We are a household appliance brand and have our products made under contract. Our customers live in flats with hard floors, thin rugs and pets, and they ask for a robot vacuum cleaner that also mops.

1. Volume: 50,000 a year.
2. It passes under furniture with 90 mm of clear height and between legs 350 mm apart, counting everything that sticks out.
3. It weighs no more than 2 kg without water.
4. It picks up dust, fluff, crumbs and hair, also along skirting boards. Owners must not have to cut hair out of the air inlet. Suction is at least 600 Pa with the inlet closed.
5. It holds at least 250 ml of dust, emptied without tools and without turning the robot over.
6. It carries 150 ml of water for mopping. The mop comes off without tools, and the robot also works without it.
7. It is rated at 15 W and cleans for 1.4 hours on a charge. The owner can change the battery with a screwdriver.
8. It travels at 0.2 m/s or more and crosses sills and rug edges 10 mm high.
9. It finds its own way, but needs no map. It stops at stairs, notices being lifted, and notices furniture ahead at a push of 5 N or less.
10. It works with our existing dock, adapter and infrared remote control. The dock has two sprung contacts 80 mm apart, which press up from below 50 mm behind the robot's front edge, and an infrared beacon. The adapter gives 19 V, 0.6 A through a 5.5 x 2.1 mm plug.
11. With the dust container out, the 5.6 mm child's finger of IEC 61032 must not reach the fan.

The maker is an appliance contractor with a tool room, plastics and metal shops, electronics and assembly lines, and the usual outside suppliers for castings, rubber, textiles, springs, motors and finishes.

---

I start with the weight. I budget 1.7 kg dry; with water that is 1.85 kg, or 18 N. The hard cases are a 10 mm sill, a wet pad dragging behind, and a knock at full speed.

**What fits under 90 mm**

I set the body at 80 mm high. A laser turret would have to fit in the remaining 10 mm, and no map is asked for, so the robot steers by touch and infrared. The body is round, so that it can turn where it stands: 290 mm across the bumper's rubber band.

The air inlet comes next. A roller brush picks up more from rugs, but it winds up hair, and its motor would need a share of 15 W of which the fan already takes 10. I choose an open mouth, 74 mm wide, fed by two side brushes. Each sweeps 135 mm and their axes are 179 mm apart, so a strip of 44 mm between them goes unswept, and the mouth covers it. The brushes reach 314 mm overall, 12 mm beyond the body on each side, which serves the skirting boards.

The dust bin takes the middle, where it lifts out upward. The fan lies behind it and the battery ahead. Three 18650 cells side by side need 56 mm of length, but only about 46 mm is free between caster well and mouth. Stacked on edge they take 18.6 mm of length and 55.8 mm of height, and the main board is notched round them. They give 11.1 V x 2.2 Ah = 24.4 Wh. Fan, wheels and brushes draw 0.9 + 0.3 + 0.08 A, or 14.2 W, and the electronics up to 1 W more.

**Wheels that keep their grip**

Fixed axles would be simpler, but the mouth stands 9 mm above the floor and the belly 10, so a sill can lift the body and leave the tyres spinning. Each 60 mm wheel therefore sits on a trailing arm that drops 15 mm. A spring pulls with about 6 N on a 24.5 mm lever; over 41.6 mm to the axle that is about 3.5 N at the tyre, plus the arm's own weight. On a level floor the robot's weight holds the arm on its upper stop. A microswitch reports the drop, which counts as "lifted" only if it lasts with the wheels stopped.

The gearcase is the arm itself, and the 370 motor lies on its pivot, so the motor hardly moves. Three 4:1 stages make 64:1. From 5,600 rpm the wheel turns at 87 rpm, or 0.27 m/s. Torque is 2.5 mN m x 64 x 0.9³ = 0.117 N m; I count on 0.11, or 3.7 N of thrust a wheel. Rolling at a tenth of 18 N, plus a wet mop of 2.5 N at a friction of 0.6, needs 3.3 N for both. Even if each wheel carried half the weight, a 10 mm step needs 9 N x 22.4 mm = 0.20 N m; the motor bridge allows 0.3. Grip is the real limit: with no push from behind, the tyre needs a friction of about 1.1 at the step's edge. Hence soft TPE with two staggered rows of grooves, and an arm that swings down under hard thrust.

The output gear and axle are one nylon piece, in a bronze bush near the wheel and a moulded bearing at the tail. Acetal and nylon alternate through the train. The brush drives use the same pinion and first gear, then a 64-tooth wheel: 25.6:1, 195 rpm and 12 mN m.

In front, a 25 mm barrel roller swivels with 8.3 mm of trail. The bumper's lower edge stands at 13 mm, and a ramp behind it slides up edges that are higher than the belly.

**Air and dust**

A closed 50 mm impeller at 14,000 rpm has a tip speed of 37 m/s. Density times speed squared is 1,610 Pa, and I expect rather less than half: about 700 Pa. Air goes through mouth, leaning nozzle, film flap, bin, foam, pleated filter and fan, and leaves by slots in the back wall. The bin holds about 275 ml ahead of the filter: 115 mm wide x (25 x 59 + 31 x 35 mm), less some 18 ml for the finger dishes and lip of its cover. It is clear polycarbonate, with a cover held by two sprung loops. Foam gaskets seal where it meets nozzle and fan, so it simply drops in. Bars over the fan's eye leave gaps under 4 mm.

**Water without a pump**

A pump would give control, but it needs a wet electrical joint on a part that comes off daily. Water seeps through two felt wicks instead. The price is that it also seeps while the robot stands still. Someone could slip on the puddle, so a small valve in the chassis must shut the tank's air hole whenever the wheels stop; the tank must then be airtight, and what still drips through the wicks is to be tested. How the valve is driven, and how it seals on a tank that slides in under it, have still to be worked out. The tank slides in from behind on two ledges, and two sprung tongues and two pairs of magnets hold it with an estimated 30 N. All mop coordinates are given 20 mm behind its seat.

**Sensing**

The bumper slides 4 mm. Two sprung arms press it forward with about 2 N together, rising to 3 N, and their flags open light barriers within about 1.5 mm. Four infrared pairs look ahead, and three cliff sensors look down through the rim. They are read with emitters on and off, so daylight or a broken lead reads as "no floor". A purely sideways touch does not move the bumper. That stays open: the slots in its tabs and the guides at its ends must let it yield sideways too, far enough to turn an arm, and how it then centres itself has to be worked out.

**Making and assembling it**

At 50,000 a year nearly everything structural is injection moulded: ABS for chassis and shell, 2.5 mm thick with 1° of draft outside. Only shell, bumper and bin need slides; the mop's ledges are formed through windows above them. Foam, felt, film and pad are die-cut, the charging pads are stamped brass, and the caster stem is headed. Motors, cells, switches, bush, pins, magnets and screws are bought.

The chassis carries everything. Nozzle, pads, cliff sensors and caster go in first, then wheel arms under their caps, brush drives, fan, bumper arms and main board. The battery enters from below. The bumper slides on from the front and its strip locks it, then the shell closes with six screws from below. Leads to the back run over the wheel caps, those to arms and bumper have slack, and no plug fits another kind of lead's socket. For service, one screw frees each brush and two open the battery door.

**Verdict on each need**

- Volume: met by the choice of processes.
- Height and width: met, 80 and 314 mm.
- Mass: 1.7 kg estimated; to be weighed.
- Pick-up and suction: to be tested. The inlet has no roller to wind up hair, but the mouth at 9 mm will leave coarse grit behind, and perhaps crumbs. It needs a soft lip along its back edge that reaches the floor and folds over sills. A fan motor wound for 14,000 rpm at 12 V would leave only 700 x (9 / 12)² = 390 Pa with the pack at 9 V. So mine is wound for 18,000 rpm and still turns at 13,500 there, which gives 700 x (13.5 / 14)² = 650 Pa; on a fuller pack the controller throttles it to 14,000.
- Dust: met, about 275 ml, lifted out from above.
- Water: met, about 154 ml. With its back wall 1 mm inside the body's, the tank would hold only 146 ml, because wells in its lid take the rest, and 10 ml of that would be air: the filler's mouth lies 1.8 mm below the lid's underside. So the wall stands 5 mm outside the body's, with the plate's edge under it: 157 x 21 x 6 mm adds 20 ml. Less 12 ml of trapped air, that makes 146 + 20 - 12 = 154 ml, so little over the need that a filled tank must be measured.
- Mop off without tools, robot usable without it: met.
- Power and running time: 15 W; 24.4 Wh / 15 W = 1.6 h, so 1.4 h is met on nominal capacity.
- Battery change: met, two screws and a plug.
- Speed: met, 0.27 m/s at the motors' 12 V and about 0.25 at the pack's nominal 11.1 V; with the pack nearly empty, at 9 V, it is only just 0.2.
- Sills: missed at a square 10 mm edge taken slowly, even without the mop. The caster's roller meets it only 2.5 mm below its axle, and so needs a push of 4.9 times its load: about 18 N if it carries a fifth of the weight, which is more than the tyres can grip. Rounded edges and a run-up are to be tested. The roller must grow to 30 mm, which cuts the push to 2.8 times its load, about 10 N, but needs a larger well. Its roof would rise 5 mm into the bumper's springs, and its wall would run into the charging pads and the front cliff sensor, so the room round the caster has to be laid out afresh. With the mop I expect more trouble: its turned-up front edge stands only 7.2 mm high, and a narrow 10 mm sill meets it after the wheels have come down. Runners must lift that edge over. Under the belly they would be in the way when the robot backs over a sill without its mop, so they belong on the mop and must reach forward from it. Their tips must start no lower than the belly, or the sill catches them instead, and must still slide in from behind; how, has to be worked out. They and the tyres' bite on a square edge are to be tested.
- Finding its way, stairs and lifting: provided for; to be tested.
- Furniture ahead: met straight ahead on spring force, 2 to 3 N; to be tested at speed. Of a push from 60° to one side only half acts along the slide, so it takes 4 to 6 N, and friction in the guides comes on top; 5 N is probably missed there until the bumper also yields sideways.
- Dock, adapter and remote: met in position and voltage, with pads 80 mm apart and 50 mm behind the front; docking to be tested.
- Child's finger: met, 3.8 to 3.9 mm gaps.

One limit lies outside the list: nobody may stand on it. I estimate that the nylon axles yield from about 28 kg on the lid. Children will try, and could fall as it rolls: a warning printed on the lid and in the manual must forbid it, as is usual for such robots.

The model that follows still lacks six things, the valve for the tank's air hole, the 30 mm roller, the mop's runners, the mouth's lip, the bumper's sideways play and the warning on the lid; I hold back its release until all six are in.

design.py (build123d, millimetres) builds the pieces and their assembly, and ends with product, the parts list, where each made piece names the folder of its shop programs. Its other words: bodies: what moves as one, the first standing still; joins: how the copies of a body hold; joints: a tree, each at 0 in the pose drawn; stops: copies that meet at the end of a range; couples: gears, screws, belts and cables; followers: pushed along until they touch; rolls: how it runs on the floor; springs: their two ends; cables: drawn only; order: each copy with the way it comes from, and how far; show: about six seconds of the product at work; along: threaded on before the wire is fixed; limbs: a latch, tab or flap that bends as part of its piece; yearly: how many are made in a year; spec: the ratings, loads, sizes and flows of such a product; drives: what moves each axis; tools: tool points with their payload. Part 1 of 4:

FILE: design.py
"""3-in-1 robot vacuum with mop. It stands on the floor with its front toward -y;"right" is +x."""

import math
from functools import cache

from build123d import *


# Moulding and screws
SKIN, WALL, THIN = 2.5, 2, 1.5  # SKIN: of chassis and top shell
DRAFT, RIB_DRAFT = 1, 0.6
BOSS, PILOT, CLEAR = 5.2, 2, 2.9  # for 2.5 and 2.6 mm thread-forming screws
SMALL_BOSS, SMALL_PILOT, SMALL_CLEAR = 4.4, 1.7, 2.5  # for 2.2 mm ones
SUNK_HEAD, LUG_H = 4.7, 8.5
PRESS = 0.015  # interference of a pin in ABS, as a share of its diameter
KNURL, CRUSH = 0.09, 0.14  # how far a knurl's crests and a crush rib stand into the other piece
FAR = 170  # beyond the body

# Body
BODY_R, HEIGHT = 142, 80
BELLY_Z, BELLY_R, BELLY_SLOPE, BILGE_R = 10, 106, 0.18, 8
CHIN_R, CHIN_BACK, RAMP_Y, RAMP_SLOPE = 117, -24, -107, 0.22  # the flat under the front half, and its ramp for steps
LEDGE_R, LEDGE_Z, LEDGE_END, RIM_R = 126, 17, 6, 132.7  # the raised rim under which the bumper's strip slides
GAP_X, GAP_FRONT, GAP_Y, GAP_SLOPE = 134.5, -8, 7, 0.55  # the recess behind each end of the bumper
SIDE_EDGE = [(126.3, -50), (133.3, -17)]
SEAM_Z = 34  # between chassis and top shell
WELLS = [(63, -106), (128, 14.3), (94, 90)]  # the shell's screws on each side
WELL_D, WELL_TOP, SPIGOT_D, SPIGOT_DEPTH = 8.8, 66, 5.6, 0.8
COVER_SCREW, COVER_PEG, PEG_D, PEG_HEAD = (24.5, -124.5), (129, -2), 2.8, (4.4, 1.4)
CLIFFS = [(0, -129, 0), (124, -31, 81), (-124, -31, 99)]  # x, y and the way that each window lies
CLIFF_L, CLIFF_W, CLIFF_EAR, CLIFF_TOP, CLIFF_BOARD = 26, 7.5, 18, 25, 1
CLIFF_PANE, CLIFF_EYE_X, CLIFF_EYE_D, CLIFF_PEG_X = 1, 3.6, 3.6, 9.5  # the window's thickness, the two apertures behind it, and its pegs
PAD_AT, PAD_L, PAD_W, PAD_T, PAD_FRAME, PAD_Z = (40, -95), 22, 13.5, 0.4, 3.2, 9.2  # charging pads
TAB_W, TAB_R, TAB_FOLD = 19, 0.4, 2  # their tabs
TAB_Y, TAB_TOP = (PAD_W - PAD_T) / 2, PAD_T * 1.5 + BELLY_Z + SKIN - PAD_Z
TAG_W, TAG_ROOT, TAG_H, TAG_GAP, TAG_GRIP, RECEPTACLE_L = 2.8, 2.4, 7.5, 1, 6, 12  # a 2.8 x 0.4 push-on tag stands up from the front tab
SPEAKER_AT, SPEAKER_D, SPEAKER_Z, SOUND_RING, SOUND_HOLE = (80, 59.5), 20, 14, 5.5, 1.8

# Battery
DOOR_X, DOOR_BACK, DOOR_CORNER, DOOR_TIP, DOOR_SCREW = 42, -45, -75, (24, -80.5), (18.5, -76)
DOOR_HOOK_X, DOOR_HOOK_W, DOOR_HOOK_L = 20, 10, 3  # tongues at its back edge
BAY_X, BAY_Y, BAY_W, BAY_TOP, LEAD_Z = 38.5, -60.5, 21, 70, 60
CELL_D, CELL_L, CELLS = 18.6, 65, 3  # 18650 cells in their sleeve
CELL_END = CELL_L - BAY_X + 1.5  # x of their right end; the leads and their coupling lie beyond it
GUARD_T, GUARD_Z = 6, (24, (CELLS - 0.5) * CELL_D + 4)  # thickness, foot and top of the protection board in its cap

# Top shell, lid and button
SHOULDER_R, PANEL_R, BROW_Z, SKIRT_Z, APRON_Z = 5, 120, 74.5, 61, 38
LID_X, LID_FRONT, LID_BACK, LID_CORNER, LID_OPEN = 69, -34, 90, 12, 100
DISH_W, DISH_Y, DISH_DEPTH = 36, (LID_BACK - 8, LID_BACK + 16), 8  # the finger dish, which runs under the lid's edge
HINGE_Y, HINGE_Z, STUB_D, STUB_L = -30, 75.6, 4.4, 3.5
CHEEK_T, CHEEK_DEPTH, CHEEK_L, HEEL_L, HEEL_R = 3, 8, 62, 14, 2  # the lid's side flanges, and their heels ahead of the hinge
HEEL_STOP = HINGE_Y + Vector(HEEL_R - HEEL_L, HEEL_R - CHEEK_DEPTH).rotate(Axis.Z, LID_OPEN).X + HEEL_R  # y of the lugs that they meet
LID_SWEEP = math.hypot(HINGE_Y - LID_FRONT, HEIGHT - HINGE_Z) + 0.3  # room for the lid's front edge
LID_MAGNET_AT, LID_MAGNET = (30, LID_BACK - 5), (6, 1)
BUTTON_AT, BUTTON_D, BUTTON_TRAVEL, TACT_H = (0, -98), 18, 0.25, 5
BUTTON_FLANGE, BUTTON_FLANGE_D = HEIGHT - WALL - 0.5, 21  # clear of the panel, so that no tolerance holds the switch down
VENT_X, VENTS, VENT_PITCH, VENT_W, VENT_H, VENT_Z = 66, 9, 6, 3, 18, 51
SWITCH_Y, SWITCH_Z, SWITCH_WALL, ROCKER_X, JACK_X = 139.2, 66, 1.8, -8, 10
ROCKER_CUT, JACK_D = (13.5, 8.5), 8  # cut-outs of a 15 x 10.5 rocker switch and a 5.5 x 2.1 DC socket
SHELL_COUPLING_AT = (-52, 112)  # where their lead plugs into the chassis's harness

# Bumper
BUMPER_R, BUMPER_END, BUMPER_TRAVEL = 145, 3, 4
STRIP_Z, STRIP_R, STRIP_NOTCH, STRIP_BRUSH_R = 13, 134, (17.5, -140.5), 25
STRIP_SCREWS = [(40, -134.5), (105, -92.5), (138.7, -14)]
FACE_Z, FACE_TOP, FACE_IN, FACE_OUT = STRIP_Z + WALL, 74, 141.3, 144.3  # its upright wall
TONGUE_W, TONGUE_T, LOW_STOP_X = 16, 3, 27  # slotted tabs, and the ribs that meet the rim
RUNNER_X, RUNNER_Y = (136, 139.3), (-7.2, 0)  # the chassis's lugs on which its ends slide, and against which they stop
SLIDER_Y, SLIDER_Z = (-7, -4.5), LEDGE_Z + SKIN + 0.1  # its ribs that lie on them
EYE_X, EYE_Z, EYE_W, EYE_H, VISOR_X, VISOR_R, VISOR_T = 16, 62.5, 13, 10, 120, 143, 1.8  # the receivers' openings, and the infrared window
EYE_PAIRS, EYE_PITCH, RECEIVERS = (-51, -17, 17, 51), 5.6, (-4, 4)  # degrees from straight ahead, and the pitch within a pair
HOOD_R, HOOD_BORE, HOOD_WALL = (134.2, 142.6), 4.2, 1.2  # the hood over each pair
HOOD_W = EYE_PITCH + HOOD_BORE + 2 * HOOD_WALL
BUFFER_Z, BUFFER_H = 25, 8
EYE_BOARD_Z, EYE_BOARD_T, EYE_BOARD_R, EYE_BOARD_BACK, EYE_BOARD_END = 59.5, 1.2, (130.5, 140.3), -124.5, 56
EYE_SCREW, EYE_SOCKET_AT = (57.5, -124.5), (-23, -130)
LEVER_AT, LEVER_Z, LEVER_H, LEVER_NOSE, NOSE_R, LEVER_TAIL = (42, -119), 34, 5, (35, 3.95), 3, 29  # sprung arms
LEVER_JOURNAL, LEVER_SEAT, CRADLE_X, FLAG_Z, FLAG_COVER = 5, 6.5, 18, 51, 1  # the flag leaves the beam after 1.5 mm of the bumper's travel
PUSH_SPRING = dict(wire=0.45, outer=5, active_coils=11, free_length=22)

# Main board
BOARD_Z, BOARD_T, BOARD_X, BOARD_FRONT, BOARD_BACK, BOARD_CHAMFER = 56, 1.6, 57, -120, -52, 17
BOARD_POSTS = [(51, -97), (46, -57)]
SERIES = {  # name, amperes, pitch, end beyond the last pin, depth, height of the socket and of the plug in it
    "XH": ("JST XH", 3, 2.5, 2.45, 5.75, 7, 9.8), "PH": ("JST PH", 2, 2, 1.95, 4.5, 6, 8),
    "ZH": ("JST ZH", 1, 1.5, 1.5, 3.5, 4.5, 5.6), "MX": ("Molex PicoBlade", 1, 1.25, 1.5, 3.2, 4.2, 5.7),
}
SOCKETS = {  # series and ways, x, y, turn; each kind of lead has a plug that fits no other kind's socket
    "right wheel": (("PH", 5), 53.5, -60.5, 90), "left wheel": (("PH", 5), -53.5, -60.5, 90),
    "right drop": (("ZH", 2), 53.5, -71, 90), "left drop": (("ZH", 2), -53.5, -71, 90),
    "right brush": (("PH", 2), 53.5, -78.5, 90), "left brush": (("PH", 2), -53.5, -78.5, 90),
    "right cliff": (("ZH", 3), 53.5, -87.5, 90), "left cliff": (("ZH", 3), -53.5, -87.5, 90), "front cliff": (("ZH", 3), 34.5, -116, 0),
    "fan": (("XH", 2), 46.5, -67.5, 90), "speaker": (("MX", 2), 46.5, -76.5, 90), "shell": (("PH", 6), -46, -70.5, 90),
    "battery": (("XH", 5), 17, -79, 0), "pads": (("PH", 3), -34.5, -116, 0), "bumper": (("ZH", 9), 19, -111.5, 0),
}

# Cables: their height over the wheel caps and under the board, the lane and its forks on each cap, the way down past the board's corner
LANE_Z, UNDER_Z, LANE_X, WIRE_FORKS, DROP_AT = 71.8, 47, 78.5, (0, 31), (49.5, -114.5)
CLIFF_LEADS = [(-10.3, -1.4), (-7.5, 0), (-10.3, 1.4)]  # where the leads are soldered to a cliff board

# Gears: module, teeth of pinion and wheel
FINE, COARSE, LAST_BRUSH = (0.5, 10, 40), (0.6, 12, 48), (0.5, 10, 64)
SHIFT, GEAR_PIN = 0.3, 2
BACKLASH = {FINE: 0.06, COARSE: 0.1, LAST_BRUSH: 0.06}  # off each gear's teeth and roots: room for nylon to swell by 1.6 %
FIRST_GEAR, SECOND_GEAR = (2.5, 6.3), (3, 8.2)  # height of the wheel, and of the whole
PINION_H, PINION_BORE, PINION_Z, BRUSH_PINION_Z, OUTPUT_W = 4.8, 4, 2.6, 3.2, 4.5
FINE_STEP, COARSE_STEP, BRUSH_STEP = (m * (a + b) / 2 for m, a, b in (FINE, COARSE, LAST_BRUSH))
GEAR_RATIO, LAST_RATIO, BRUSH_RATIO = (b / a for _, a, b in (FINE, COARSE, LAST_BRUSH))

# Drive wheels. An arm's own frame: origin on the motor's face, x toward the axle, z outward.
WHEEL_D, TYRE_W, TRACK, AXLE_Y = 60, 16, 210, 7.5
RIM_D, RIM_KEYS, TREADS, TREAD_DEPTH, TREAD_GAP = 52, 12, 24, 1.2, 1.4
TYRE_SLOT, ARM_SLOT = (94.7, 114.2, -32.2, 40.4), (66.3, 97, -19.6, 33.5)  # x0, x1, y0, y1 of the openings
ARM_L = 2 * FINE_STEP + COARSE_STEP
PIVOT_Z, MOTOR_X, PIVOT_PIN, PIVOT_SEAT = 41, 74, 3, 11.5
ARM_TILT = math.degrees(math.asin((PIVOT_Z - WHEEL_D / 2) / ARM_L))
PIVOT_Y = AXLE_Y - ARM_L * math.cos(math.radians(ARM_TILT))
WHEEL_Z = TRACK / 2 - MOTOR_X  # the wheel's middle in the arm's heights
ARM_DROP = 22.5  # degrees, until the arm meets the edge of its opening
BARREL_R, NECK_R, HEAD_R, COLLAR_D = 18, 14, 15, 27.6
CASE_FLOOR, CASE_RIM, CASE_CROWN, CROWN_FROM = -6, 14.5, 20.5, 19
CASE_SCREWS = [(2, -17.1), (20, 16.2), (ARM_L + 10, 17.5)]
STAGE_Z = (3, 6, 9.5)  # where the three gear wheels begin
JOURNAL_D, TAIL_D, HEX_AF, HEX_Z, BUSH = 8, 7, 6, (23.2, 30), (8, 12, 8)
HORN_TURN, HORN_L, HORN_T, FINGER_AT = 116.5, 25, 3, 21.5
HOUSING_T, HOUSING_FRONT, BEARING_X, BEARING_BACK = 1.8, -50, (90.4, 93.6), -30  # wheel housing
CAP_TOP, HOOD_TOP, HOOD_FRONT, CAP_SCREWS = 59.5, 64.5, -23.8, [(80, 39.4, 90), (120.1, -2, 0), (101, -38.1, 90)]
ANCHOR_AT, DROP_SWITCH_AT, DROP_SWITCH_PITCH, DROP_SWITCH_T, SWITCH_SCREW = (87, 29), (76.5, -22.7), 6.5, 5.8, 2
ANCHOR_Z = (61.7, 69.3)  # shoulder and top of the spring's anchor
PULL_SPRING = dict(wire=0.7, outer=7.2, active_coils=49, free_length=35, initial_tension=1.5)  # its lengths are the coil's, without the hooks
HOOK_D, HORN_EYE = PULL_SPRING["outer"] - 2 * PULL_SPRING["wire"], 2  # inside of a hook, and the hole that takes the front one
HALF_HOOK = 0.55 * HOOK_D  # the front hook's reach, as in EN 13906-2
CAN_D, CAN_SCREWS, WHEEL_CAN_L, BRUSH_CAN_L = 24.4, 17, 30.8, 12.3  # 370 and 300 motors
CAN_REACH = {3: 2, 2.5: 2, 2: 1.5}  # how far a screw of each size may enter its motor

# Side brushes. A gearbox's own frame: origin under the brush's axis, x toward the motor.
BRUSH_AT, SWEEP_R, HUB_D, BRUSH_ARM, BRUSH_TURN, BRUSH_DROOP = (89.5, -71.5), 67.5, 23, 24, -95, 16
BOWL_R, BOWL_FLAT, BOWL_Z, BULGE_R, GUARD_D = 31, 15, 17.6, 22.5, (25, 28)
BOX_TURN, BOX_Z, BOX_RIM, BOX_R, BOX_NECK = 10, 20, 31, 18.5, 13
BOX_SCREWS, BOX_LID_SCREWS = [(21, 16.4), (21, -16.4), (47.4, 0)], [(-20, 0), (38, 13.6)]  # those that mount it, and those that shut it
BRUSH_PIN_Z, BRUSH_PIN_L = 19.7, 12
BRUSH_SHAFT, BRUSH_SQUARE, SQUARE_Z, BRUSH_SPIGOT = 7, 4.6, (11.5, 16.4), 10.2
BRUSH_MOTOR_AT, BOX_FLOOR, BOX_TOP = BRUSH_STEP + FINE_STEP, BOX_Z + THIN, BOX_RIM + THIN
BRUSH_GEAR_Z, BRUSH_GEAR_W, BRUSH_TOP_D = BOX_FLOOR + 0.5, 3, 5
BRUSH_ARM_W, BRUSH_BLEND = 7, 4
HUB_Z, HUB_SEAT, SOCKET_Z, TUFT_ROOT, TUFT_W, TUFT_T, STRANDS = 7, 9.8, 7.5, 18, (4.6, 9.4), (2.4, 1.2), 7

# Caster
CASTER_Y, CASTER_R, TRAIL, ROLLER_D, ROLLER_W, ROLLER_END = -98.5, 24.25, 8.3, 25, 21, 19
FORK_Z, FORK_DOME, AXLE_D, AXLE_L = 9.5, 35, 3, 28
CASTER_ROOF, STEM_D, STEM_BEARING, FORK_TOP, POCKET_TOP = 31, 4, 42, 28.5, 25.8
STEM_HEAD, STEM_L = (7, 1.2), STEM_BEARING + 2.4 - POCKET_TOP
STEM_GROOVE = (3.2, STEM_BEARING + 0.2 - POCKET_TOP, 0.7)  # diameter, place and width for a DIN 6799 clip

# Air path. The fan's own frame: origin on the motor's face, z forward, y up.
MOUTH_Y, MOUTH_L, MOUTH_W, MOUTH_END, MOUTH_Z = -17.5, 74, 20.5, 10, 9
THROAT_Z, THROAT_SCALE, NOZZLE_WALL = 34.2, 0.72, 1.4
NOZZLE_WAY = (0, -MOUTH_Y / (THROAT_Z - MOUTH_Z), 1)
NOZZLE_LEAN = math.degrees(math.atan(NOZZLE_WAY[1]))
BIN_X, BIN_FRONT, BIN_BACK, BIN_TOP, BIN_STEP, BIN_WALL = 59, -16.5, 57.6, 73.5, (14.5, 37), 1.6
BIN_Z, BIN_LIP, BIN_CORNER, BIN_LEAD = BELLY_Z + SKIN, 5, 5, 3
BIN_BAY_X, BIN_GUIDES = 63.4, (24, 48)  # its bay, and the ribs that centre it there
LATCH_Y, LATCH_W, LATCH_SLOT, LATCH_T, LATCH_Z, LATCH_BITE = (BIN_FRONT + BIN_BACK) / 2, 15, 8, 1.5, 61.5, 0.65  # the cover's two latches
INLET, OUTLET_D, GASKET_D, FOAM_T = (50, 11, 4), 25, 35, 4  # the inlet lies inside the nozzle's rim all round
FLAP_T, FLAP_HINGE = 0.05, -INLET[1] / 2 - 1.5
FILTER_X, FILTER_H, FILTER_T, FILTER_GAP, PREFILTER_T, GUIDE_DRAFT = 37, 54, 8, 2.7, 3, 0.55  # the gap is its gasket's
FILTER_Z, SEAL_T, SEAL_GAP = BIN_Z + BIN_WALL + 0.15, 2, 1.5  # its foot; the cover's seal, free and squeezed
FILTER_TAB = (36, 10)  # width and length
FAN_Y, FAN_Z, IMPELLER_D, EYE_D, BLADES, BLADE_Z = 77.45, 46.5, 50, 24, 7, (6.3, 13.3)
SCROLL_R, SCROLL_TONGUE, SCROLL_END, SCROLL_H = (27, 31.7), -13, -42, 16
GRILLE_BARS, GRILLE_PITCH, GRILLE_BAR = 4, 5, 1.2  # gaps of 3.8 keep out the 5.6 mm child's finger of IEC 61032
FAN_SCREWS = [(26.5, 16.4), (-25.2, 17.6), (25.4, -23.6)]
FAN_CAN_D, FAN_CAN_L, FAN_CAN_SCREWS, FAN_SHAFT, FAN_TABS = 27.7, 37.8, 16, 2.3, 5  # 385 motor
SLEEVE_D, SLEEVE_L, CLAMP_AT = 32.2, 22, (22, 97)

MOP_OUT, MOP_NOTCH, MOP_EAR, MOP_CORNER = 20, (79, 80.5), (109, 64), (120, 108.5)
MOP_NOTCH_R, SKI_L, SKI_RISE = 3, 7, 4.2  # the plate's front edges turn up behind the pad, to ride over a sill
MOP_BACK, MOP_TAIL, MOP_HOLLOW, MOP_HEM = [(77.5, 139), (31, 157)], 168.7, 153.2, 3
MOP_T, PLATE_Z, PLATE_T = 3.5, 3, 2.2  # the floor presses the pad's pile half a millimetre against the plate
TAIL_Y, TAIL_ROLLER, TAIL_PIN, TAIL_BLOCK = 160, (6.5, 5), (2, 12), (9, 153.6, 168)
TANK_X, TANK_TOP, TANK_LID, TANK_FLANGE = 76, 26.3, 1.7, 3
TANK_OUT = 5  # how far its back wall stands outside the body's, to hold 150 ml besides the air that its lid traps
RECESS_X, RECESS_Y, RECESS_Z, RAIL_Y, RAIL_Z = 79.5, 82, 28.4, (86, 115), TANK_TOP - 0.25
RAIL_RAMP = (9, 4.5)  # length and fall of the ledges' lead-in
CATCH_X, CATCH_W, CATCH_ROOT, CATCH_Y, CATCH_BITE = 40, 5, 83, 98.5, 1.25  # two tongues in the recess's roof hold the tank with about 22 N
TANK_FRONT = RECESS_Y + MOP_OUT + 0.35
WICK_AT, WICK_D, WICK_RING, WICK_Z, FILLER_AT, FILLER_D = (38, 124), 10, 14, 5.5, (0, 128), 10
PLUG_HEAD, PULL_TAB, TETHER_L, STUD_D = (16.6, 2), (12, 9), 24, 3  # the fill plug's head, tab, tether and its stud
MOP_MAGNET_AT, MOP_MAGNET, SKID_X, WICK_T = (55, 95), (10, 3), 69, 3
TAPES, TAPE = [(0, 98.5, 0), (95, 95, 90), (-95, 95, 90)], (40, 16, 1.25)  # hook and loop are 2.5 thick together
TAPE_Z = MOP_T + 2 * TAPE[2]


def tan(degrees):
    return math.tan(math.radians(degrees))


def both(*points):
    """The points, and their mirror images on the left."""
    return [(side * x, y) for x, y in points for side in (1, -1)]


class Prism(BasePartObject):
    """An outline at z0, carried to z1; its sides lean in by the draft on the way."""

    def __init__(self, outline, z0, z1, draft=0, mode=Mode.ADD):
        solids = [Solid.extrude(face.moved(Pos(0, 0, z0)), (0, 0, z1 - z0)) for face in outline.faces()]
        if draft:
            neutral = Plane((0, 0, z0), z_dir=(0, 0, z1 - z0))
            solids = [s.draft([f for f in s.faces() if abs(f.normal_at().Z) < 0.5], neutral, draft) for s in solids]
        super().__init__(Part(solids), mode=mode)


class Block(Prism):
    """A rectangle with corners of radius r at z0, carried to z1."""

    def __init__(self, x0, x1, y0, y1, z0, z1, draft=0, r=0, mode=Mode.ADD):
        with BuildSketch() as outline:
            with Locations(((x0 + x1) / 2, (y0 + y1) / 2)):
                RectangleRounded(abs(x1 - x0), abs(y1 - y0), r) if r else Rectangle(abs(x1 - x0), abs(y1 - y0))
        super().__init__(outline.sketch, z0, z1, draft, mode)


class Post(BasePartObject):
    """A round boss, d across at its tip and wider by the draft toward its root."""

    def __init__(self, d, tip, root, draft=RIB_DRAFT, mode=Mode.ADD):
        high, plane = abs(root - tip), Plane((0, 0, tip), x_dir=(0.6, 0.8, 0), z_dir=(0, 0, root - tip))
        solid = Solid.make_cone(d / 2, d / 2 + high * tan(draft), high, plane) if draft else Solid.make_cylinder(d / 2, high, plane)
        super().__init__(solid, mode=mode)


class Bore(Post):
    """A round hole, d across at its mouth and narrower by the draft toward its floor."""

    def __init__(self, d, mouth, floor, draft=0):
        super().__init__(d, mouth, floor, -draft, Mode.SUBTRACT)


class Pilot(Bore):
    """The drafted hole in which a thread-forming screw cuts its thread."""

    def __init__(self, mouth, floor, d=PILOT):
        super().__init__(d + 0.05, mouth, floor, RIB_DRAFT)


class Mouth(Post):
    """The chamfer that leads into a hole of diameter d, from its mouth at z the given way."""

    def __init__(self, d, z, way, size=0.4):
        super().__init__(d + 2 * size, z, z + way * (size + 0.1), -45, Mode.SUBTRACT)


class Across(BasePartObject):
    """A profile of (y, z), carried from x0 to x1."""

    def __init__(self, x0, x1, *points, mode=Mode.ADD):
        super().__init__(Solid.extrude(Plane.YZ.offset(x0) * rounded_polygon(*points).face(), (x1 - x0, 0, 0)), mode=mode)


class Lengthwise(BasePartObject):
    """A profile of (x, z), carried from y0 to y1."""

    def __init__(self, y0, y1, *points, mode=Mode.ADD):
        super().__init__(Solid.extrude(Plane.XZ.offset(-y0) * rounded_polygon(*points).face(), (0, y1 - y0, 0)), mode=mode)


class Rod(BasePartObject):
    """A cylinder from one point to another."""

    def __init__(self, d, start, end, mode=Mode.ADD):
        way = Vector(end) - Vector(start)
        super().__init__(Solid.make_cylinder(d / 2, way.length, Plane(start, z_dir=way)), mode=mode)


class Turned(BasePartObject):
    """A profile of (r, z) about the z axis; a third number rounds that corner."""

    def __init__(self, *points, mode=Mode.ADD):
        face = rounded_polygon(*points).face().rotate(Axis.X, 90).rotate(Axis.Z, 90)
        super().__init__(Solid.revolve(face, 360, Axis.Z), mode=mode)


class Countersunk(Turned):
    """The hole for a countersunk screw whose head is flush at z and whose shank points the given way."""

    def __init__(self, z, way, depth):
        mouth, bore = SUNK_HEAD / 2 + 0.1, CLEAR / 2 - 0.05
        super().__init__((0, z), (mouth, z), (mouth, z + way * 0.1), (bore, z + way * (0.1 + mouth - bore)), (bore, z + way * depth), (0, z + way * depth), mode=Mode.SUBTRACT)


class PinSeat(Turned):
    """A hole that grips a pin over the last 3 mm before its floor, with a tapered lead from its mouth."""

    def __init__(self, d, mouth, floor):
        land, r = floor + math.copysign(3, mouth - floor), d * (1 - PRESS) / 2
        super().__init__((0, mouth), (d / 2 + 0.08, mouth), (r, land), (r, floor), (0, floor), mode=Mode.SUBTRACT)


def rounded_polygon(*points):
    """An outline through (x, y); a third number rounds that corner."""
    corners = [p[:2] for p in points]
    clockwise = sum(a[0] * b[1] - b[0] * a[1] for a, b in zip(corners, corners[1:] + corners[:1])) < 0
    with BuildSketch() as outline:
        Polygon(*corners[::-1 if clockwise else 1], align=None)
        for x, y, r in (p for p in points if len(p) == 3):
            fillet(outline.vertices().sort_by_distance((x, y, 0))[0], r)
    return outline.sketch


def ribs_through(points, width):
    """The outline of a rib that runs through the points."""
    with BuildSketch() as outline:
        with BuildLine():
            Polyline(*points)
            offset(amount=width / 2, kind=Kind.INTERSECTION)
        make_face()
    return outline.sketch


def barrel(length, width, end, r=0):
    """An outline with bulging long sides and straight ends."""
    with BuildSketch() as outline:
        with BuildLine():
            for s in (1, -1):
                ThreePointArc((s * length / 2, s * end / 2), (0, s * width / 2), (-s * length / 2, s * end / 2))
                Line((s * length / 2, -end / 2), (s * length / 2, end / 2))
        make_face()
        if r:
            fillet(outline.vertices(), r)
    return outline.sketch


def mirrored(shape, plane=Plane.YZ):
    with BuildPart() as other:
        add(shape.mirror(plane))
    return other.part


@cache
def teeth(stage, pinion):
    """The involute outline of a stage's pinion, with a tooth on the x axis, or of its wheel, with a gap there."""
    module, count, shift = stage[0], stage[1 if pinion else 2], SHIFT if pinion else -SHIFT
    pitch = module * count / 2
    base, tip, root = pitch * math.cos(math.radians(20)), pitch + module * (1 + shift), pitch - module * (1.25 - shift) - BACKLASH[stage]
    involute = lambda r: math.sqrt(max(r / base, 1) ** 2 - 1) - math.acos(min(base / r, 1))
    half = lambda r: (module * (math.pi / 2 + 2 * shift * tan(20)) - BACKLASH[stage]) / 2 / pitch + involute(pitch) - involute(r)
    foot, step = max(base, root), 2 * math.pi / count
    at = lambda r, k, side: Vector(r, 0).rotate(Axis.Z, math.degrees((k + (not pinion) / 2) * step + side * half(r)))
    edges = []
    for k in range(count):
        for side in (-1, 1):
            edges.append(Edge.make_three_point_arc(*(at(r, k, side) for r in (foot, (foot + tip) / 2, tip))))
            if root < foot:
                edges.append(Edge.make_line(at(root, k, side), at(foot, k, side)))
        edges += [Edge.make_line(at(tip, k, -1), at(tip, k, 1)), Edge.make_line(at(root, k, 1), at(root, k + 1, -1))]
    return Face(Wire(edges))


# ---------------------------------------------------------------- chassis

def gearbox_place(side):
    return Location((side * BRUSH_AT[0], BRUSH_AT[1], 0), (0, 0, 90 + side * (90 + BOX_TURN)))


def cliff_places():
    return [Location((x, y, 0), (0, 0, turn)) for x, y, turn in CLIFFS]


def ledge(w):
    """The room under the raised rim round the front, w larger at its top and inner edge."""
    top, x, y = LEDGE_Z + w, CLIFF_L / 2 + 2 + w, CLIFF_W / 2 + w
    with BuildPart() as band:
        Block(-FAR, FAR, -FAR, LEDGE_END + w, top, 5, -DRAFT)
        Bore(2 * (LEDGE_R - w), top, 5, DRAFT)
        with Locations(*cliff_places()[1:]):
            Block(-x, x, -y - 2, y + 2, top, 5, -DRAFT, 2 + w)
        with Locations(cliff_places()[0]):
            Block(-x, x, -y, y + 1.4 - w / 2, top, 5, -DRAFT)
        with Locations(*both(COVER_SCREW)):
            Post(2 * (3.8 + w), top, 5, DRAFT)
        with Locations(*both(WELLS[0])):
            Bore(WELL_D + 3.2 - 2 * w, top, 5, DRAFT)
    return band.part


def rim_outline():
    """The edge of the chassis inside the bumper."""
    (x0, y0), (x1, y1), (bx, by) = *SIDE_EDGE, STRIP_SCREWS[1]
    with BuildSketch() as edge:
        add(rounded_polygon((0, y0), (x0, y0), (x1, y1), (GAP_X, y1 + 2), (GAP_X, GAP_Y), (0, GAP_Y)))
        with Locations(BRUSH_AT):
            Circle(BULGE_R)
        mirror(about=Plane.YZ)
        Circle(RIM_R)
        with Locations(cliff_places()[0]):
            Rectangle(CLIFF_L + 4, CLIFF_W + 3.4)
        with Locations(*both((bx, by + BUMPER_TRAVEL / 2))):  # room for the bumper's bosses
            SlotCenterToCenter(BUMPER_TRAVEL, BOSS + 1.8, rotation=90, mode=Mode.SUBTRACT)
    return edge.sketch


def gap_outline(w, front=GAP_FRONT):
    back = GAP_Y + w * (math.hypot(1, GAP_SLOPE) - GAP_SLOPE)
    return rounded_polygon((GAP_X - w, front), (FAR, front), (FAR, back + (FAR - GAP_X + w) * GAP_SLOPE), (GAP_X - w, back))


def door_outline(w):
    x, y = DOOR_TIP
    half = [(DOOR_X + w, DOOR_BACK + w, 1.5 + w), (DOOR_X + w, DOOR_CORNER - w, 1.5 + w), (x, y - w)]
    with BuildSketch() as outline:
        add(rounded_polygon(*half, *[(-p[0], *p[1:]) for p in half[::-1]]))
        with Locations((0, CASTER_Y)):
            Circle(CASTER_R + 1.4 - w / 2, mode=Mode.SUBTRACT)
    return outline.sketch


def housing_outlines():
    """Outer and inner edge of a wheel's housing, where chassis and cap meet."""
    inner_x, back = ARM_SLOT[0] - 0.7, ARM_SLOT[3] + 0.7
    x0, x1, y0, y1 = (v + s * 0.7 for v, s in zip(TYRE_SLOT, (-1, 1, -1, 1)))
    (b0, b1), t = BEARING_X, HOUSING_T
    outer = rounded_polygon((inner_x - t, HOUSING_FRONT - t), (b1, HOUSING_FRONT - t), (b1, y0 - t), (x1 + t, y0 - t), (x1 + t, y1 + t), (x0 - t, y1 + t), (x0 - t, back + t), (inner_x - t, back + t))
    inner = rounded_polygon((inner_x, HOUSING_FRONT), (b0, HOUSING_FRONT), (b0, BEARING_BACK), (b1, BEARING_BACK), (b1, y0), (x1, y0), (x1, y1), (x0, y1), (x0, back), (inner_x, back))
    return outer, inner


def cap_lugs():
    with BuildSketch() as lugs:
        for x, y, turn in CAP_SCREWS:
            inward = Vector(-math.copysign(1, x if turn == 0 else y), 0).rotate(Axis.Z, turn)
            with Locations(Location((x, y, 0), (0, 0, math.degrees(math.atan2(inward.Y, inward.X))))):
                Circle(BOSS / 2)
                Rectangle(4.2, BOSS, align=(Align.MIN, Align.CENTER))
    return lugs.sketch


def pivot_seats():
    """The split bearings of a wheel arm."""
    with BuildPart() as seats:
        Rod(COLLAR_D + 0.4, (ARM_SLOT[0] - 4, PIVOT_Y, PIVOT_Z), (ARM_SLOT[0] + 1, PIVOT_Y, PIVOT_Z))
        Rod(PIVOT_PIN + 0.2, (BEARING_X[0] - 1, PIVOT_Y, PIVOT_Z), (BEARING_X[1] + 0.3, PIVOT_Y, PIVOT_Z))
    return seats.part


@cache
def belly(w):
    """The chassis's outer form as a tall solid, w further in."""
    z, wall = BELLY_Z + w, lambda at: BODY_R - w + (at - SEAM_Z) * tan(DRAFT)
    corner = z + (BODY_R - w - BELLY_R) * BELLY_SLOPE
    with BuildPart() as chin:
        Turned((0, z), (CHIN_R, z), (CHIN_R + 12, z + 4), (CHIN_R + 12, SEAM_Z), (0, SEAM_Z))
        split(bisect_by=Plane((0, CHIN_BACK - w, 0), z_dir=(0, -1, 0)))
        split(bisect_by=Plane((0, RAMP_Y, z), z_dir=(0, RAMP_SLOPE, 1)))
    with BuildPart() as form:
        Turned((0, z), (BELLY_R, z), (wall(corner), corner, BILGE_R - w), (wall(HEIGHT + w), HEIGHT + w), (0, HEIGHT + w))
        add(chin.part)
        add(ledge(w), mode=Mode.SUBTRACT)
        gap = Prism(gap_outline(w), SEAM_Z + 1, 0, -DRAFT, Mode.PRIVATE)
        add([gap, mirrored(gap)], mode=Mode.SUBTRACT)
    return form.part


@cache
def pockets(w):
    """What is sunk into the belly from below, w larger all round."""
    rise, run = BOWL_Z - BELLY_Z, BOWL_R - BOWL_FLAT
    bend = (rise**2 + run**2) / (2 * rise)
    with BuildSketch(Plane.XZ) as bowl:
        with BuildLine():
            arc = CenterArc((BOWL_FLAT, BOWL_Z - bend), bend + w, 25, 65)
            Polyline(arc @ 1, (0, BOWL_Z + w), (0, (arc @ 0).Y), arc @ 0)
        make_face()
    with BuildPart() as dish:
        revolve(bowl.sketch, Axis.Z)
    with BuildPart() as sunk:
        with Locations(*[Location((x, y, 0), (0, 0, 90)) for x, y in both(BRUSH_AT)]):
            add(dish.part)
        with Locations((0, CASTER_Y)):
            Post(2 * (CASTER_R - 0.2 + 0.8 * w), CASTER_ROOF + w, 0)
        Block(-BAY_X - w, BAY_X + w, BAY_Y - BAY_W / 2 - w, BAY_Y + BAY_W / 2 + w, BELLY_Z - 1, BAY_TOP + w, RIB_DRAFT, 2 + w)
        Prism(door_outline(w), 0, BELLY_Z + THIN + w)
        Block(-RECESS_X - w, RECESS_X + w, RECESS_Y + 0.3 - w, FAR, RECESS_Z + w, 0, -DRAFT)
        with Locations(*both(*WELLS)):
            Post(WELL_D - 1.4 + 1.6 * w, WELL_TOP - 3 + 1.5 * w, 0, 0.8)
    return sunk.part


def chassis_room(w):
    """All that lies above the chassis, whose pockets have walls of w."""
    with BuildPart() as room:
        add(belly(w * SKIN / WALL))
        Block(-FAR, FAR, -FAR, FAR, SEAM_Z, HEIGHT + 30)
        add(pockets(w), mode=Mode.SUBTRACT)
    return room.part


def chassis_ribs():
    """Walls, posts and seats inside the chassis."""
    root, (outer, inner) = BELLY_Z - 1, housing_outlines()
    roof, spring_z, (fx, fy) = CASTER_ROOF + 1, LEVER_Z + LEVER_H / 2, CLAMP_AT
    guide, front, back, port = BIN_BAY_X + 1.3, ARM_SLOT[3] + 4, BIN_BACK + 0.75, GASKET_D + 1
    with BuildPart() as bay:  # the back of the bin's bay, with a notch for the fan's gasket
        Prism(ribs_through([(guide, front), (guide, back), (-guide, back), (-guide, front)], 1.3), SKIRT_Z - 0.3, root, -RIB_DRAFT)
        Rod(port, (0, back - 2, FAN_Z), (0, back + 2, FAN_Z), Mode.SUBTRACT)
        Block(-port / 2, port / 2, back - 2, back + 2, FAN_Z, HEIGHT, -DRAFT, mode=Mode.SUBTRACT)
    with BuildPart() as housing:
        Prism(outer, PIVOT_Z, root, -RIB_DRAFT)
        Prism(cap_lugs(), PIVOT_Z, root, -RIB_DRAFT)
        Block(guide - 0.65, guide + 0.65, ARM_SLOT[3] + 1, front + 1, PIVOT_Z, root, -RIB_DRAFT)
        Block(40, guide, BIN_STEP[0] - 1.3, BIN_STEP[0], BIN_STEP[1] - 4, root, -RIB_DRAFT)  # backs the bin against the fan's gasket
        Prism(inner, PIVOT_Z, root, RIB_DRAFT, Mode.SUBTRACT)
        add(pivot_seats(), mode=Mode.SUBTRACT)
    with BuildPart() as guides:  # their sloping tops centre the bin
        with Locations(*[(0, y) for y in BIN_GUIDES]):
            Block(BIN_X - 0.3, guide, -0.6, 0.6, PIVOT_Z, root, -RIB_DRAFT)
        split(bisect_by=Plane((guide - 0.8, 0, PIVOT_Z), z_dir=(1, 0, -1)))
    with BuildPart() as saddle:  # under the fan motor's sleeve
        with Locations((0, fy - 7), (0, fy + 7)):
            Block(7, fx - 4, -0.7, 0.7, FAN_Z - 5, RECESS_Z + 1, -RIB_DRAFT)
        Rod(SLEEVE_D, (0, 0, FAN_Z), (0, FAR, FAN_Z), Mode.SUBTRACT)
    with BuildPart() as ribs:
        add([housing.part, guides.part, saddle.part])
        Block(11.3, 12.7, FAN_Y + 0.2, RECESS_Y - 1, RECESS_Z, root, -RIB_DRAFT)  # backs the fan against its gasket
        with Locations(CLAMP_AT):
            Post(BOSS, FAN_Z, RECESS_Z + 1)
        with Locations(*[gearbox_place(1) * Pos(p) for p in BOX_SCREWS]):
            Post(BOSS, BOX_RIM - THIN, root)
        with Locations(LEVER_AT):
            Post(LEVER_JOURNAL + 2, LEVER_Z - 0.1, root)
            Post(LEVER_JOURNAL - 0.1, LEVER_Z + LEVER_H + 0.2, LEVER_Z - 1)
        with Locations(*BOARD_POSTS):
            Post(SMALL_BOSS, BOARD_Z, root, 0.55)
        with Locations((12, BUTTON_AT[1] - 10)):  # bears the push on the button
            Post(3, BOARD_Z, roof)
        with Locations((0, CASTER_Y)):  # cradle of a bumper spring
            Block(CRADLE_X - THIN, CRADLE_X + 5, -4.2, 4.2, spring_z + 3, roof, -RIB_DRAFT)
            Block(CRADLE_X, CRADLE_X + 6, -2.7, 2.7, spring_z - 2.6, spring_z + 4, -RIB_DRAFT, mode=Mode.SUBTRACT)
        with Locations(COVER_SCREW):
            Post(BOSS, LEDGE_Z + 7.5, root)
        with Locations(DOOR_SCREW):
            Post(BOSS + 2.2, BELLY_Z + 9, root)
        with Locations(MOP_MAGNET_AT):
            Post(MOP_MAGNET[0] + 3, RECESS_Z + 1.2 + MOP_MAGNET[1], RECESS_Z + 1)
        mirror(about=Plane.YZ)
        add(bay.part)
        with Locations(*[place * Pos(CLIFF_EAR, 0) for place in cliff_places()]):
            Post(SMALL_BOSS, CLIFF_TOP - THIN, root)
        with Locations((0, CASTER_Y)):
            Post(STEM_D + 4, STEM_BEARING, roof)
        with Locations(SPEAKER_AT):
            Post(SPEAKER_D + 3.2, SPEAKER_Z + 2.5, root)
        with Locations(SHELL_COUPLING_AT), GridLocations(1, SERIES["PH"][4] + 1.7, 1, 2):  # cradle of the shell's coupling
            Block(0, SERIES["PH"][5] - 0.5, -0.65, 0.65, RECESS_Z + 12, RECESS_Z + 1, -RIB_DRAFT)
        Block(-10, 10, CASTER_Y + CASTER_R - 1.5, BAY_Y - BAY_W / 2 - 1, CASTER_ROOF + WALL, root, -RIB_DRAFT)  # ties the caster's well to the bay
    return ribs.part


def rail(x0, x1, thick):
    """What lies under the top of one of the mop's ledges, which falls toward the back to lead the tank in."""
    (front, back), (long, fall) = RAIL_Y, RAIL_RAMP
    top = [(front, RAIL_Z), (back - long, RAIL_Z), (back, RAIL_Z - fall)]
    return Across(x0, x1, *top, *[(y, z - thick) for y, z in top[::-1]], mode=Mode.PRIVATE)


def rail_window():
    """The opening over one of the mop's ledges, through which the mould forms its top."""
    (front, back), (long, fall) = RAIL_Y, RAIL_RAMP
    with BuildPart() as window:
        Block(TANK_X + 0.3, RECESS_X + 0.3, front - 0.3, back + 0.3, RAIL_Z - fall, SEAM_Z, -DRAFT)
        Across(TANK_X, RECESS_X + 1, (front - 1, RAIL_Z), (back - long, RAIL_Z), (back, RAIL_Z - fall), (front - 1, RAIL_Z - fall), mode=Mode.SUBTRACT)
    return window.part


def runner():
    """The lug on which one end of the bumper slides, on a pilaster that leans the other way."""
    top, tip = LEDGE_Z + SKIN, RUNNER_X[1]
    with BuildPart() as lug:
        Lengthwise(*RUNNER_Y, (GAP_X - 1, LEDGE_Z), (tip, LEDGE_Z), (tip, top), (GAP_X + 0.2, top), (GAP_X, SEAM_Z), (GAP_X - 1, SEAM_Z))
        Across(GAP_X + 1, tip, (RUNNER_Y[0], top - 0.6), (RUNNER_Y[0] + 0.6, top), (RUNNER_Y[0], top), mode=Mode.SUBTRACT)
    return lug.part


def lead_notch():
    """The way into the battery's bay for the board's lead and its socket."""
    return Block(CELL_END + 1, BAY_X + 2.5, BAY_Y - BAY_W / 2 - 2.5, BAY_Y, LEAD_Z, HEIGHT, -DRAFT, mode=Mode.PRIVATE)


def hook_windows(front=BAY_Y + BAY_W / 2 - 1):
    """The openings through which the door's tongues reach over the floor."""
    with BuildPart() as windows:
        with Locations(*both((DOOR_HOOK_X, 0))):
            Block(-DOOR_HOOK_W / 2 - 0.4, DOOR_HOOK_W / 2 + 0.4, front, DOOR_BACK + DOOR_HOOK_L + 0.5, BELLY_Z + THIN - 0.15, BELLY_Z + THIN + 2.8)
    return windows.part


def make_chassis():
    inside, skid, tooth = BELLY_Z + SKIN, TANK_TOP + TANK_LID + 0.05, TANK_TOP + TANK_LID - CATCH_BITE
    reach = RECESS_Z - tooth
    with BuildPart() as room:
        add(chassis_room(WALL))
        add(chassis_ribs(), mode=Mode.SUBTRACT)
    with BuildSketch() as beyond:
        with Locations((0, GAP_FRONT + 1.5)):
            Rectangle(2 * FAR, FAR, align=(Align.CENTER, Align.MAX))
        add(rim_outline(), mode=Mode.SUBTRACT)
        with Locations((0, GAP_FRONT)):
            Rectangle(2 * GAP_X + 2, 5, align=(Align.CENTER, Align.MIN), mode=Mode.SUBTRACT)
    with BuildPart() as proud:  # frames of the charging pads, hair guards, the bumper's lugs, and the mop's ledges and teeth
        with Locations(PAD_AT):
            x, y = PAD_L / 2 + PAD_FRAME, PAD_W / 2 + PAD_FRAME
            Block(-x, x, -y, y, BELLY_Z, BELLY_Z + 1, r=2.5)
            Block(-x, x, -y, y, BELLY_Z, PAD_Z, 65, 2.5)  # sloped, so that a sill slides past
        with Locations(BRUSH_AT):
            Post(GUARD_D[1], BOWL_Z - 1.5, BOWL_Z + 0.5, 0)
            Bore(GUARD_D[0], BOWL_Z - 2, BOWL_Z + 1)
        add([runner(), rail(TANK_X + 0.6, RECESS_X + 1, WALL)])
        Across(SKID_X - 1, SKID_X + 1, (RECESS_Y, skid), (RAIL_Y[1] - 4, skid), (RAIL_Y[1], RECESS_Z), (RECESS_Y, RECESS_Z))  # the magnets draw the tank against these skids
        Across(CATCH_X - CATCH_W / 2, CATCH_X + CATCH_W / 2, (CATCH_Y - reach, RECESS_Z), (CATCH_Y, tooth), (CATCH_Y + 0.5, tooth), (CATCH_Y + 0.5 + 2 * reach, RECESS_Z))
        mirror(about=Plane.YZ)
    with BuildSketch() as opening:
        for x0, x1, y0, y1 in (TYRE_SLOT, ARM_SLOT):
            with Locations(((x0 + x1) / 2, (y0 + y1) / 2)):
                RectangleRounded(x1 - x0, y1 - y0, 1.5)
    with BuildPart() as holes:  # those that both sides have
        Prism(opening.sketch, BELLY_Z - 1, inside + 4)
        add(rail_window())
        with BuildPart(), Locations((CATCH_X, 0)):  # the slot round a tongue
            Block(-CATCH_W / 2 - 1.2, CATCH_W / 2 + 1.2, CATCH_ROOT, CATCH_Y + 2 * reach + 1.7, RECESS_Z, RECESS_Z + WALL)
            Block(-CATCH_W / 2, CATCH_W / 2, CATCH_ROOT, CATCH_Y + 2 * reach + 0.5, RECESS_Z, RECESS_Z + WALL, mode=Mode.SUBTRACT)
        with Locations(*WELLS):
            Post(CLEAR, WELL_TOP - 4, WELL_TOP, 0)
            Post(SPIGOT_D + 0.3, WELL_TOP - SPIGOT_DEPTH, WELL_TOP + 1, 0)
        with Locations(BRUSH_AT):
            Post(BRUSH_SPIGOT + 0.4, BOWL_Z - 1, BOX_Z, 0)
        with Locations(*[(PAD_AT[0], PAD_AT[1] + s * (TAB_Y + 0.25)) for s in (1, -1)]):
            Block(-TAB_W / 2 - 0.2, TAB_W / 2 + 0.2, -0.55, 0.55, PAD_Z - 1, inside + 1)
        with Locations(COVER_PEG):
            Post(PEG_D + 0.2, LEDGE_Z - 1, LEDGE_Z + 3, 0)
        with Locations(MOP_MAGNET_AT):
            Post(MOP_MAGNET[0] + 0.15, RECESS_Z + 1.2, SEAM_Z, 0)
        with Locations(COVER_SCREW, DOOR_SCREW):
            Post(PILOT, BELLY_Z, LEDGE_Z + 8, 0)
        mirror(about=Plane.YZ)
    with BuildPart() as lead_in:  # at the back edge of the recess's roof
        Turned((BODY_R - 2, RECESS_Z - 0.3), (BODY_R + 1, RECESS_Z - 0.3), (BODY_R + 1, RECESS_Z + 2.7))
        Block(-TANK_X + 4, TANK_X - 4, RECESS_Y, FAR, RECESS_Z - 1, SEAM_Z, mode=Mode.INTERSECT)
    with BuildPart() as chassis:
        add(belly(0))
        add([pockets(0), lead_in.part], mode=Mode.SUBTRACT)
        add(room.part, mode=Mode.SUBTRACT)
        Prism(beyond.sketch, 0, HEIGHT, mode=Mode.SUBTRACT)
        add(proud.part)
        add([holes.part, lead_notch(), hook_windows()], mode=Mode.SUBTRACT)
        for spots, top, deep, d in (
            ([p[:2] for p in CAP_SCREWS], PIVOT_Z, 19, PILOT), ([LEVER_AT], LEVER_Z + LEVER_H + 0.2, 19, PILOT), ([CLAMP_AT], FAN_Z, 14, PILOT),
            ([tuple((gearbox_place(1) * Pos(p)).position)[:2] for p in BOX_SCREWS], BOX_RIM - THIN, 10, PILOT), (BOARD_POSTS, BOARD_Z, 15, SMALL_PILOT),
        ):
            with Locations(*both(*spots)):
                Pilot(top, top - deep, d)
        with Locations(*cliff_places()):
            Block(-CLIFF_L / 2 - 0.2, CLIFF_L / 2 + 0.2, -CLIFF_W / 2 - 0.2, CLIFF_W / 2 + 0.2, LEDGE_Z - 1, LEDGE_Z + 3, r=1.2, mode=Mode.SUBTRACT)
            with Locations((CLIFF_EAR, 0)):
                Bore(SMALL_PILOT, CLIFF_TOP, LEDGE_Z - 1)
        with Locations((0, MOUTH_Y + (BELLY_Z + SKIN / 2 - MOUTH_Z) * NOZZLE_WAY[1])):
            Prism(barrel(MOUTH_L + 0.7, MOUTH_W + 2.6, MOUTH_END + 2.6, 3.8), BELLY_Z - 1, inside + 1, mode=Mode.SUBTRACT)
        with Locations((0, CASTER_Y)):
            Bore(STEM_D + 0.2, CASTER_ROOF - 1, STEM_BEARING)
        with Locations(SPEAKER_AT):
            Bore(SPEAKER_D + 0.3, SPEAKER_Z + 3, SPEAKER_Z)
            Bore(SPEAKER_D - 3.2, SPEAKER_Z, inside + 0.3)
            Bore(SOUND_HOLE, BELLY_Z - 1, SPEAKER_Z)
            with PolarLocations(SOUND_RING, 6, 30):
                Bore(SOUND_HOLE, BELLY_Z - 1, SPEAKER_Z)
    return chassis.part


def make_sensor_cover(staked=True):
    """Two screws hold its middle; a peg at each end is heat-staked inside the chassis."""
    (head, high), inside = PEG_HEAD, LEDGE_Z + SKIN
    with BuildSketch() as band:
        add(rim_outline())
        add(ledge(-0.2).faces().sort_by(Axis.Z)[-1].moved(Pos(0, 0, 0.2 - LEDGE_Z)), mode=Mode.INTERSECT)
        with Locations(*both(BRUSH_AT)):
            Circle(BOWL_FLAT + 1.5, mode=Mode.SUBTRACT)
        with Locations(*cliff_places()):
            RectangleRounded(CLIFF_L + 0.4, CLIFF_W + 0.1, 1.2, mode=Mode.SUBTRACT)
    with BuildPart() as cover:
        Prism(band.sketch, LEDGE_Z - THIN, LEDGE_Z)
        with Locations(*both(COVER_PEG)):
            Post(PEG_D, LEDGE_Z, inside, 0)
            Post(head, inside, inside + high, 0) if staked else Post(PEG_D, inside, inside + high * (head / PEG_D) ** 2, -DRAFT)
        with Locations(*both(COVER_SCREW)):
            Countersunk(LEDGE_Z - THIN, 1, THIN)
    return cover.part


def cliff_outline():
    with BuildSketch() as outline:
        RectangleRounded(CLIFF_L, CLIFF_W, 1)
        with Locations((CLIFF_EAR / 2, 0)):
            SlotCenterToCenter(CLIFF_EAR, CLIFF_W - 1.5)
        with Locations((CLIFF_EAR, 0)):
            Circle(SMALL_CLEAR / 2, mode=Mode.SUBTRACT)
    return outline.sketch

def make_cliff_housing():
    """An opaque cup with a pocket and an aperture each for emitter and receiver, so that only the floor's reflection links them."""
    x, y, foot = CLIFF_L / 2, CLIFF_W / 2, LEDGE_Z - THIN + CLIFF_PANE
    with BuildPart() as cup:
        Block(-x, x, -y, y, CLIFF_TOP - THIN, foot, RIB_DRAFT, 1)
        Prism(cliff_outline(), CLIFF_TOP - THIN, CLIFF_TOP)
        for s in (1, -1):
            Block(s * 0.6, s * (x - 1.1), 1.1 - y, y - 1.1, CLIFF_TOP, foot + 1.1, RIB_DRAFT, 0.5, Mode.SUBTRACT)
        with Locations(*both((CLIFF_EYE_X, 0))):
            Bore(CLIFF_EYE_D, foot, foot + 1.1)
        with Locations(*both((CLIFF_PEG_X, 0))):
            Bore(1.6, foot, foot + 1.1)
    return cup.part


def make_cliff_window():
    """Grey to the eye and clear to infrared."""
    x, y, top = CLIFF_L / 2 - 0.1, CLIFF_W / 2 - 0.1, LEDGE_Z - THIN + CLIFF_PANE
    with BuildPart() as window:
        Block(-x, x, -y, y, top - CLIFF_PANE, top, r=0.9)
        with Locations(*both((CLIFF_PEG_X, 0))):
            Post(1.5, top, top + 0.9, 0)
    return window.part


def make_cliff_board():
    with BuildPart() as board:
        Prism(cliff_outline(), 0, CLIFF_BOARD)
    return board.part


def make_battery_door():
    with BuildPart() as door:
        Prism(door_outline(-0.25), BELLY_Z, BELLY_Z + THIN)
        with Locations((0, BAY_Y)), GridLocations(1, BAY_W - 2.2, 1, 2):  # ribs that find the bay and stiffen the door
            Block(2.5 - BAY_X, BAY_X - 2.5, -0.65, 0.65, BELLY_Z + THIN, BELLY_Z + THIN + 2.5)
        with Locations((CELL_END + 0.9, BAY_Y)):  # keeps the cells off their leads
            Block(-0.55, 0.55, -6, 6, BELLY_Z + THIN + 6, BELLY_Z + THIN, -RIB_DRAFT)
        with Locations(*both((DOOR_HOOK_X, DOOR_BACK))):
            Block(-DOOR_HOOK_W / 2, DOOR_HOOK_W / 2, -DOOR_HOOK_L, DOOR_HOOK_L, BELLY_Z + THIN, BELLY_Z + 2 * THIN)
        with Locations(*both(DOOR_SCREW)):
            Countersunk(BELLY_Z, 1, THIN)
    return door.part


def make_charging_pad(folded=True):
    """Its face lies on z = 0; the two tabs pass through the floor and are folded over it, all but the tag for its lead."""
    y, top, r = TAB_Y, TAB_TOP, TAB_R + PAD_T / 2
    ends = [(y, top), (y + TAB_FOLD, top)] if folded else [(y, top + TAB_FOLD - r * (2 - math.pi / 2))]
    with BuildSketch(Plane.YZ) as section:
        with BuildLine():
            FilletPolyline((0, PAD_T / 2), (y, PAD_T / 2), *ends, radius=r)
        trace(line_width=PAD_T)
        mirror(about=Plane.YZ)
    with BuildPart() as pad:
        Block(-PAD_L / 2, PAD_L / 2, r - y, y - r, 0, PAD_T, r=1)
        extrude(section.sketch, TAB_W / 2, both=True)
        Block(-TAG_W / 2 - TAG_GAP, TAG_W / 2 + TAG_GAP, -y - TAB_FOLD - 1, PAD_T - y, TAG_ROOT, top + TAG_H, mode=Mode.SUBTRACT)
        Block(-TAG_W / 2, TAG_W / 2, -y - PAD_T / 2, PAD_T / 2 - y, TAG_ROOT, top + TAG_H)
        chamfer(pad.edges().group_by(Axis.Z)[-1].filter_by(Axis.Y), 0.6)
    return pad.part


# ---------------------------------------------------------------- caster

def roller_pocket(w):
    """The pocket in the fork, w larger all round."""
    outline = barrel(ROLLER_W + 1.2 + 2 * w, ROLLER_D + 1.6 + 2 * w, ROLLER_END + 1.6 + 1.5 * w, 1 + w)
    return Prism(outline.moved(Pos(0, -TRAIL)), FORK_Z - 1, POCKET_TOP + w, RIB_DRAFT, Mode.PRIVATE)


def fork_form(w):
    with BuildPart() as form:
        Post(2 * (CASTER_R - 0.8 - w), FORK_TOP + w, FORK_Z + w, -DRAFT)
        with Locations((0, -TRAIL, FORK_Z + FORK_DOME - 4.3)):
            Sphere(FORK_DOME - w, mode=Mode.INTERSECT)
        add(roller_pocket(w), mode=Mode.SUBTRACT)
    return form.part


def make_caster_fork():
    axle_z, reach = ROLLER_D / 2, AXLE_L / 2 + 0.3
    with BuildPart() as room:
        add(fork_form(THIN))
        Block(-reach - THIN, reach + THIN, -TRAIL - 3, -TRAIL + 3, axle_z + 3, FORK_Z, -DRAFT, mode=Mode.SUBTRACT)
    with BuildPart() as fork:
        add(fork_form(0))
        add(room.part, mode=Mode.SUBTRACT)
        Post(STEM_D + 4, CASTER_ROOF - 0.8, POCKET_TOP + 1)
        Bore(STEM_D * (1 - PRESS), POCKET_TOP, CASTER_ROOF)
        Rod(AXLE_D, (-reach, -TRAIL, axle_z), (reach, -TRAIL, axle_z), Mode.SUBTRACT)  # the axle snaps in from below
        Block(-reach, reach, -TRAIL - AXLE_D / 2 + 0.2, -TRAIL + AXLE_D / 2 - 0.2, axle_z, FORK_Z - 1, -3, mode=Mode.SUBTRACT)
    return fork.part


def make_caster_roller():
    half = ROLLER_W / 2
    with BuildSketch(Plane.XZ) as section:
        add(barrel(ROLLER_W, ROLLER_D, ROLLER_END, 1).rotate(Axis.Z, 90))
        split(bisect_by=Plane.YZ)
    with BuildPart() as roller:
        revolve(section.sketch, Axis.Z)
        for s in (1, -1):
            Post(AXLE_D + 0.15, 0, s * half, mode=Mode.SUBTRACT)
            Turned((3.4, s), (ROLLER_END / 2 - 1.2, s), (ROLLER_END / 2 - 1, s * (half + 1)), (3.2, s * (half + 1)), mode=Mode.SUBTRACT)
    return roller.part


def make_caster_stem():
    (head, high), (groove, at, wide), r = STEM_HEAD, STEM_GROOVE, STEM_D / 2
    with BuildPart() as stem:
        Turned((0, -high), (head / 2, -high, 0.3), (head / 2, 0), (r, 0), (r, at), (groove / 2, at), (groove / 2, at + wide), (r, at + wide), (r, STEM_L - 0.3), (r - 0.3, STEM_L), (0, STEM_L))
    return stem.part


# ---------------------------------------------------------------- top shell, lid and button

def shell_form(w):
    """The top shell's outer form, w further in."""
    top, wall = HEIGHT - w, lambda at: BODY_R - w - (at - SEAM_Z) * tan(DRAFT)
    with BuildPart() as form:
        Turned((0, SEAM_Z - w), (wall(SEAM_Z - w), SEAM_Z - w), (wall(top), top, SHOULDER_R - w), (PANEL_R + w, top), (PANEL_R + w, top - WALL), (0, top - WALL))
    return form.part


def under_brow():
    """The room that the bumper takes under the front of the top shell."""
    far = GAP_Y + (FAR - GAP_X) * GAP_SLOPE + 0.5
    near = GAP_Y + 0.5
    outline = rounded_polygon((-FAR, -FAR), (FAR, -FAR), (FAR, far), (GAP_X, near), (-GAP_X, near), (-FAR, far))
    return Prism(outline, BROW_Z, SEAM_Z - 5, -RIB_DRAFT, Mode.PRIVATE)


def shell_ports():
    """Exhaust slots, and the seat and cut-outs of switch and socket, in the back wall."""
    with BuildSketch(Plane.XZ.offset(-100)) as slots:
        with Locations((VENT_X, VENT_Z), (-VENT_X, VENT_Z)):
            with GridLocations(VENT_PITCH, 1, VENTS, 1):
                SlotOverall(VENT_H, VENT_W, rotation=90)
    with BuildSketch(Plane.XZ.offset(-SWITCH_Y)) as seat:
        with Locations((0, SWITCH_Z)):
            RectangleRounded(38, 14, 3)
    with BuildSketch(Plane.XZ.offset(4 - SWITCH_Y)) as cut_outs:
        with Locations((ROCKER_X, SWITCH_Z)):
            Rectangle(*ROCKER_CUT)
        with Locations((JACK_X, SWITCH_Z)):
            Circle(JACK_D / 2 + 0.15)
    with BuildPart() as ports:
        extrude(slots.sketch, -45)
        Bore(2 * (BODY_R - 3.2), SEAM_Z, HEIGHT)
        extrude(seat.sketch, -6)
        extrude(cut_outs.sketch, -5)
    return ports.part


def stub_groove(w=0):
    """The cradle of one of the lid's stubs, open at the top."""
    r, end = STUB_D / 2 + 0.12 + w, LID_X + STUB_L + 0.4 + w
    with BuildPart() as groove:
        Rod(2 * r, (LID_X - 1, HINGE_Y, HINGE_Z), (end, HINGE_Y, HINGE_Z))
        Block(LID_X - 1, end, HINGE_Y - r, HINGE_Y + r, HINGE_Z, HEIGHT)
    return groove.part


def lid_dish(w=0):
    """The finger dish behind the lid, w larger."""
    return Block(-DISH_W / 2 - w, DISH_W / 2 + w, DISH_Y[0] - w, DISH_Y[1] + w, HEIGHT - WALL, HEIGHT - WALL - DISH_DEPTH - w, 5, 6 + w, Mode.PRIVATE)
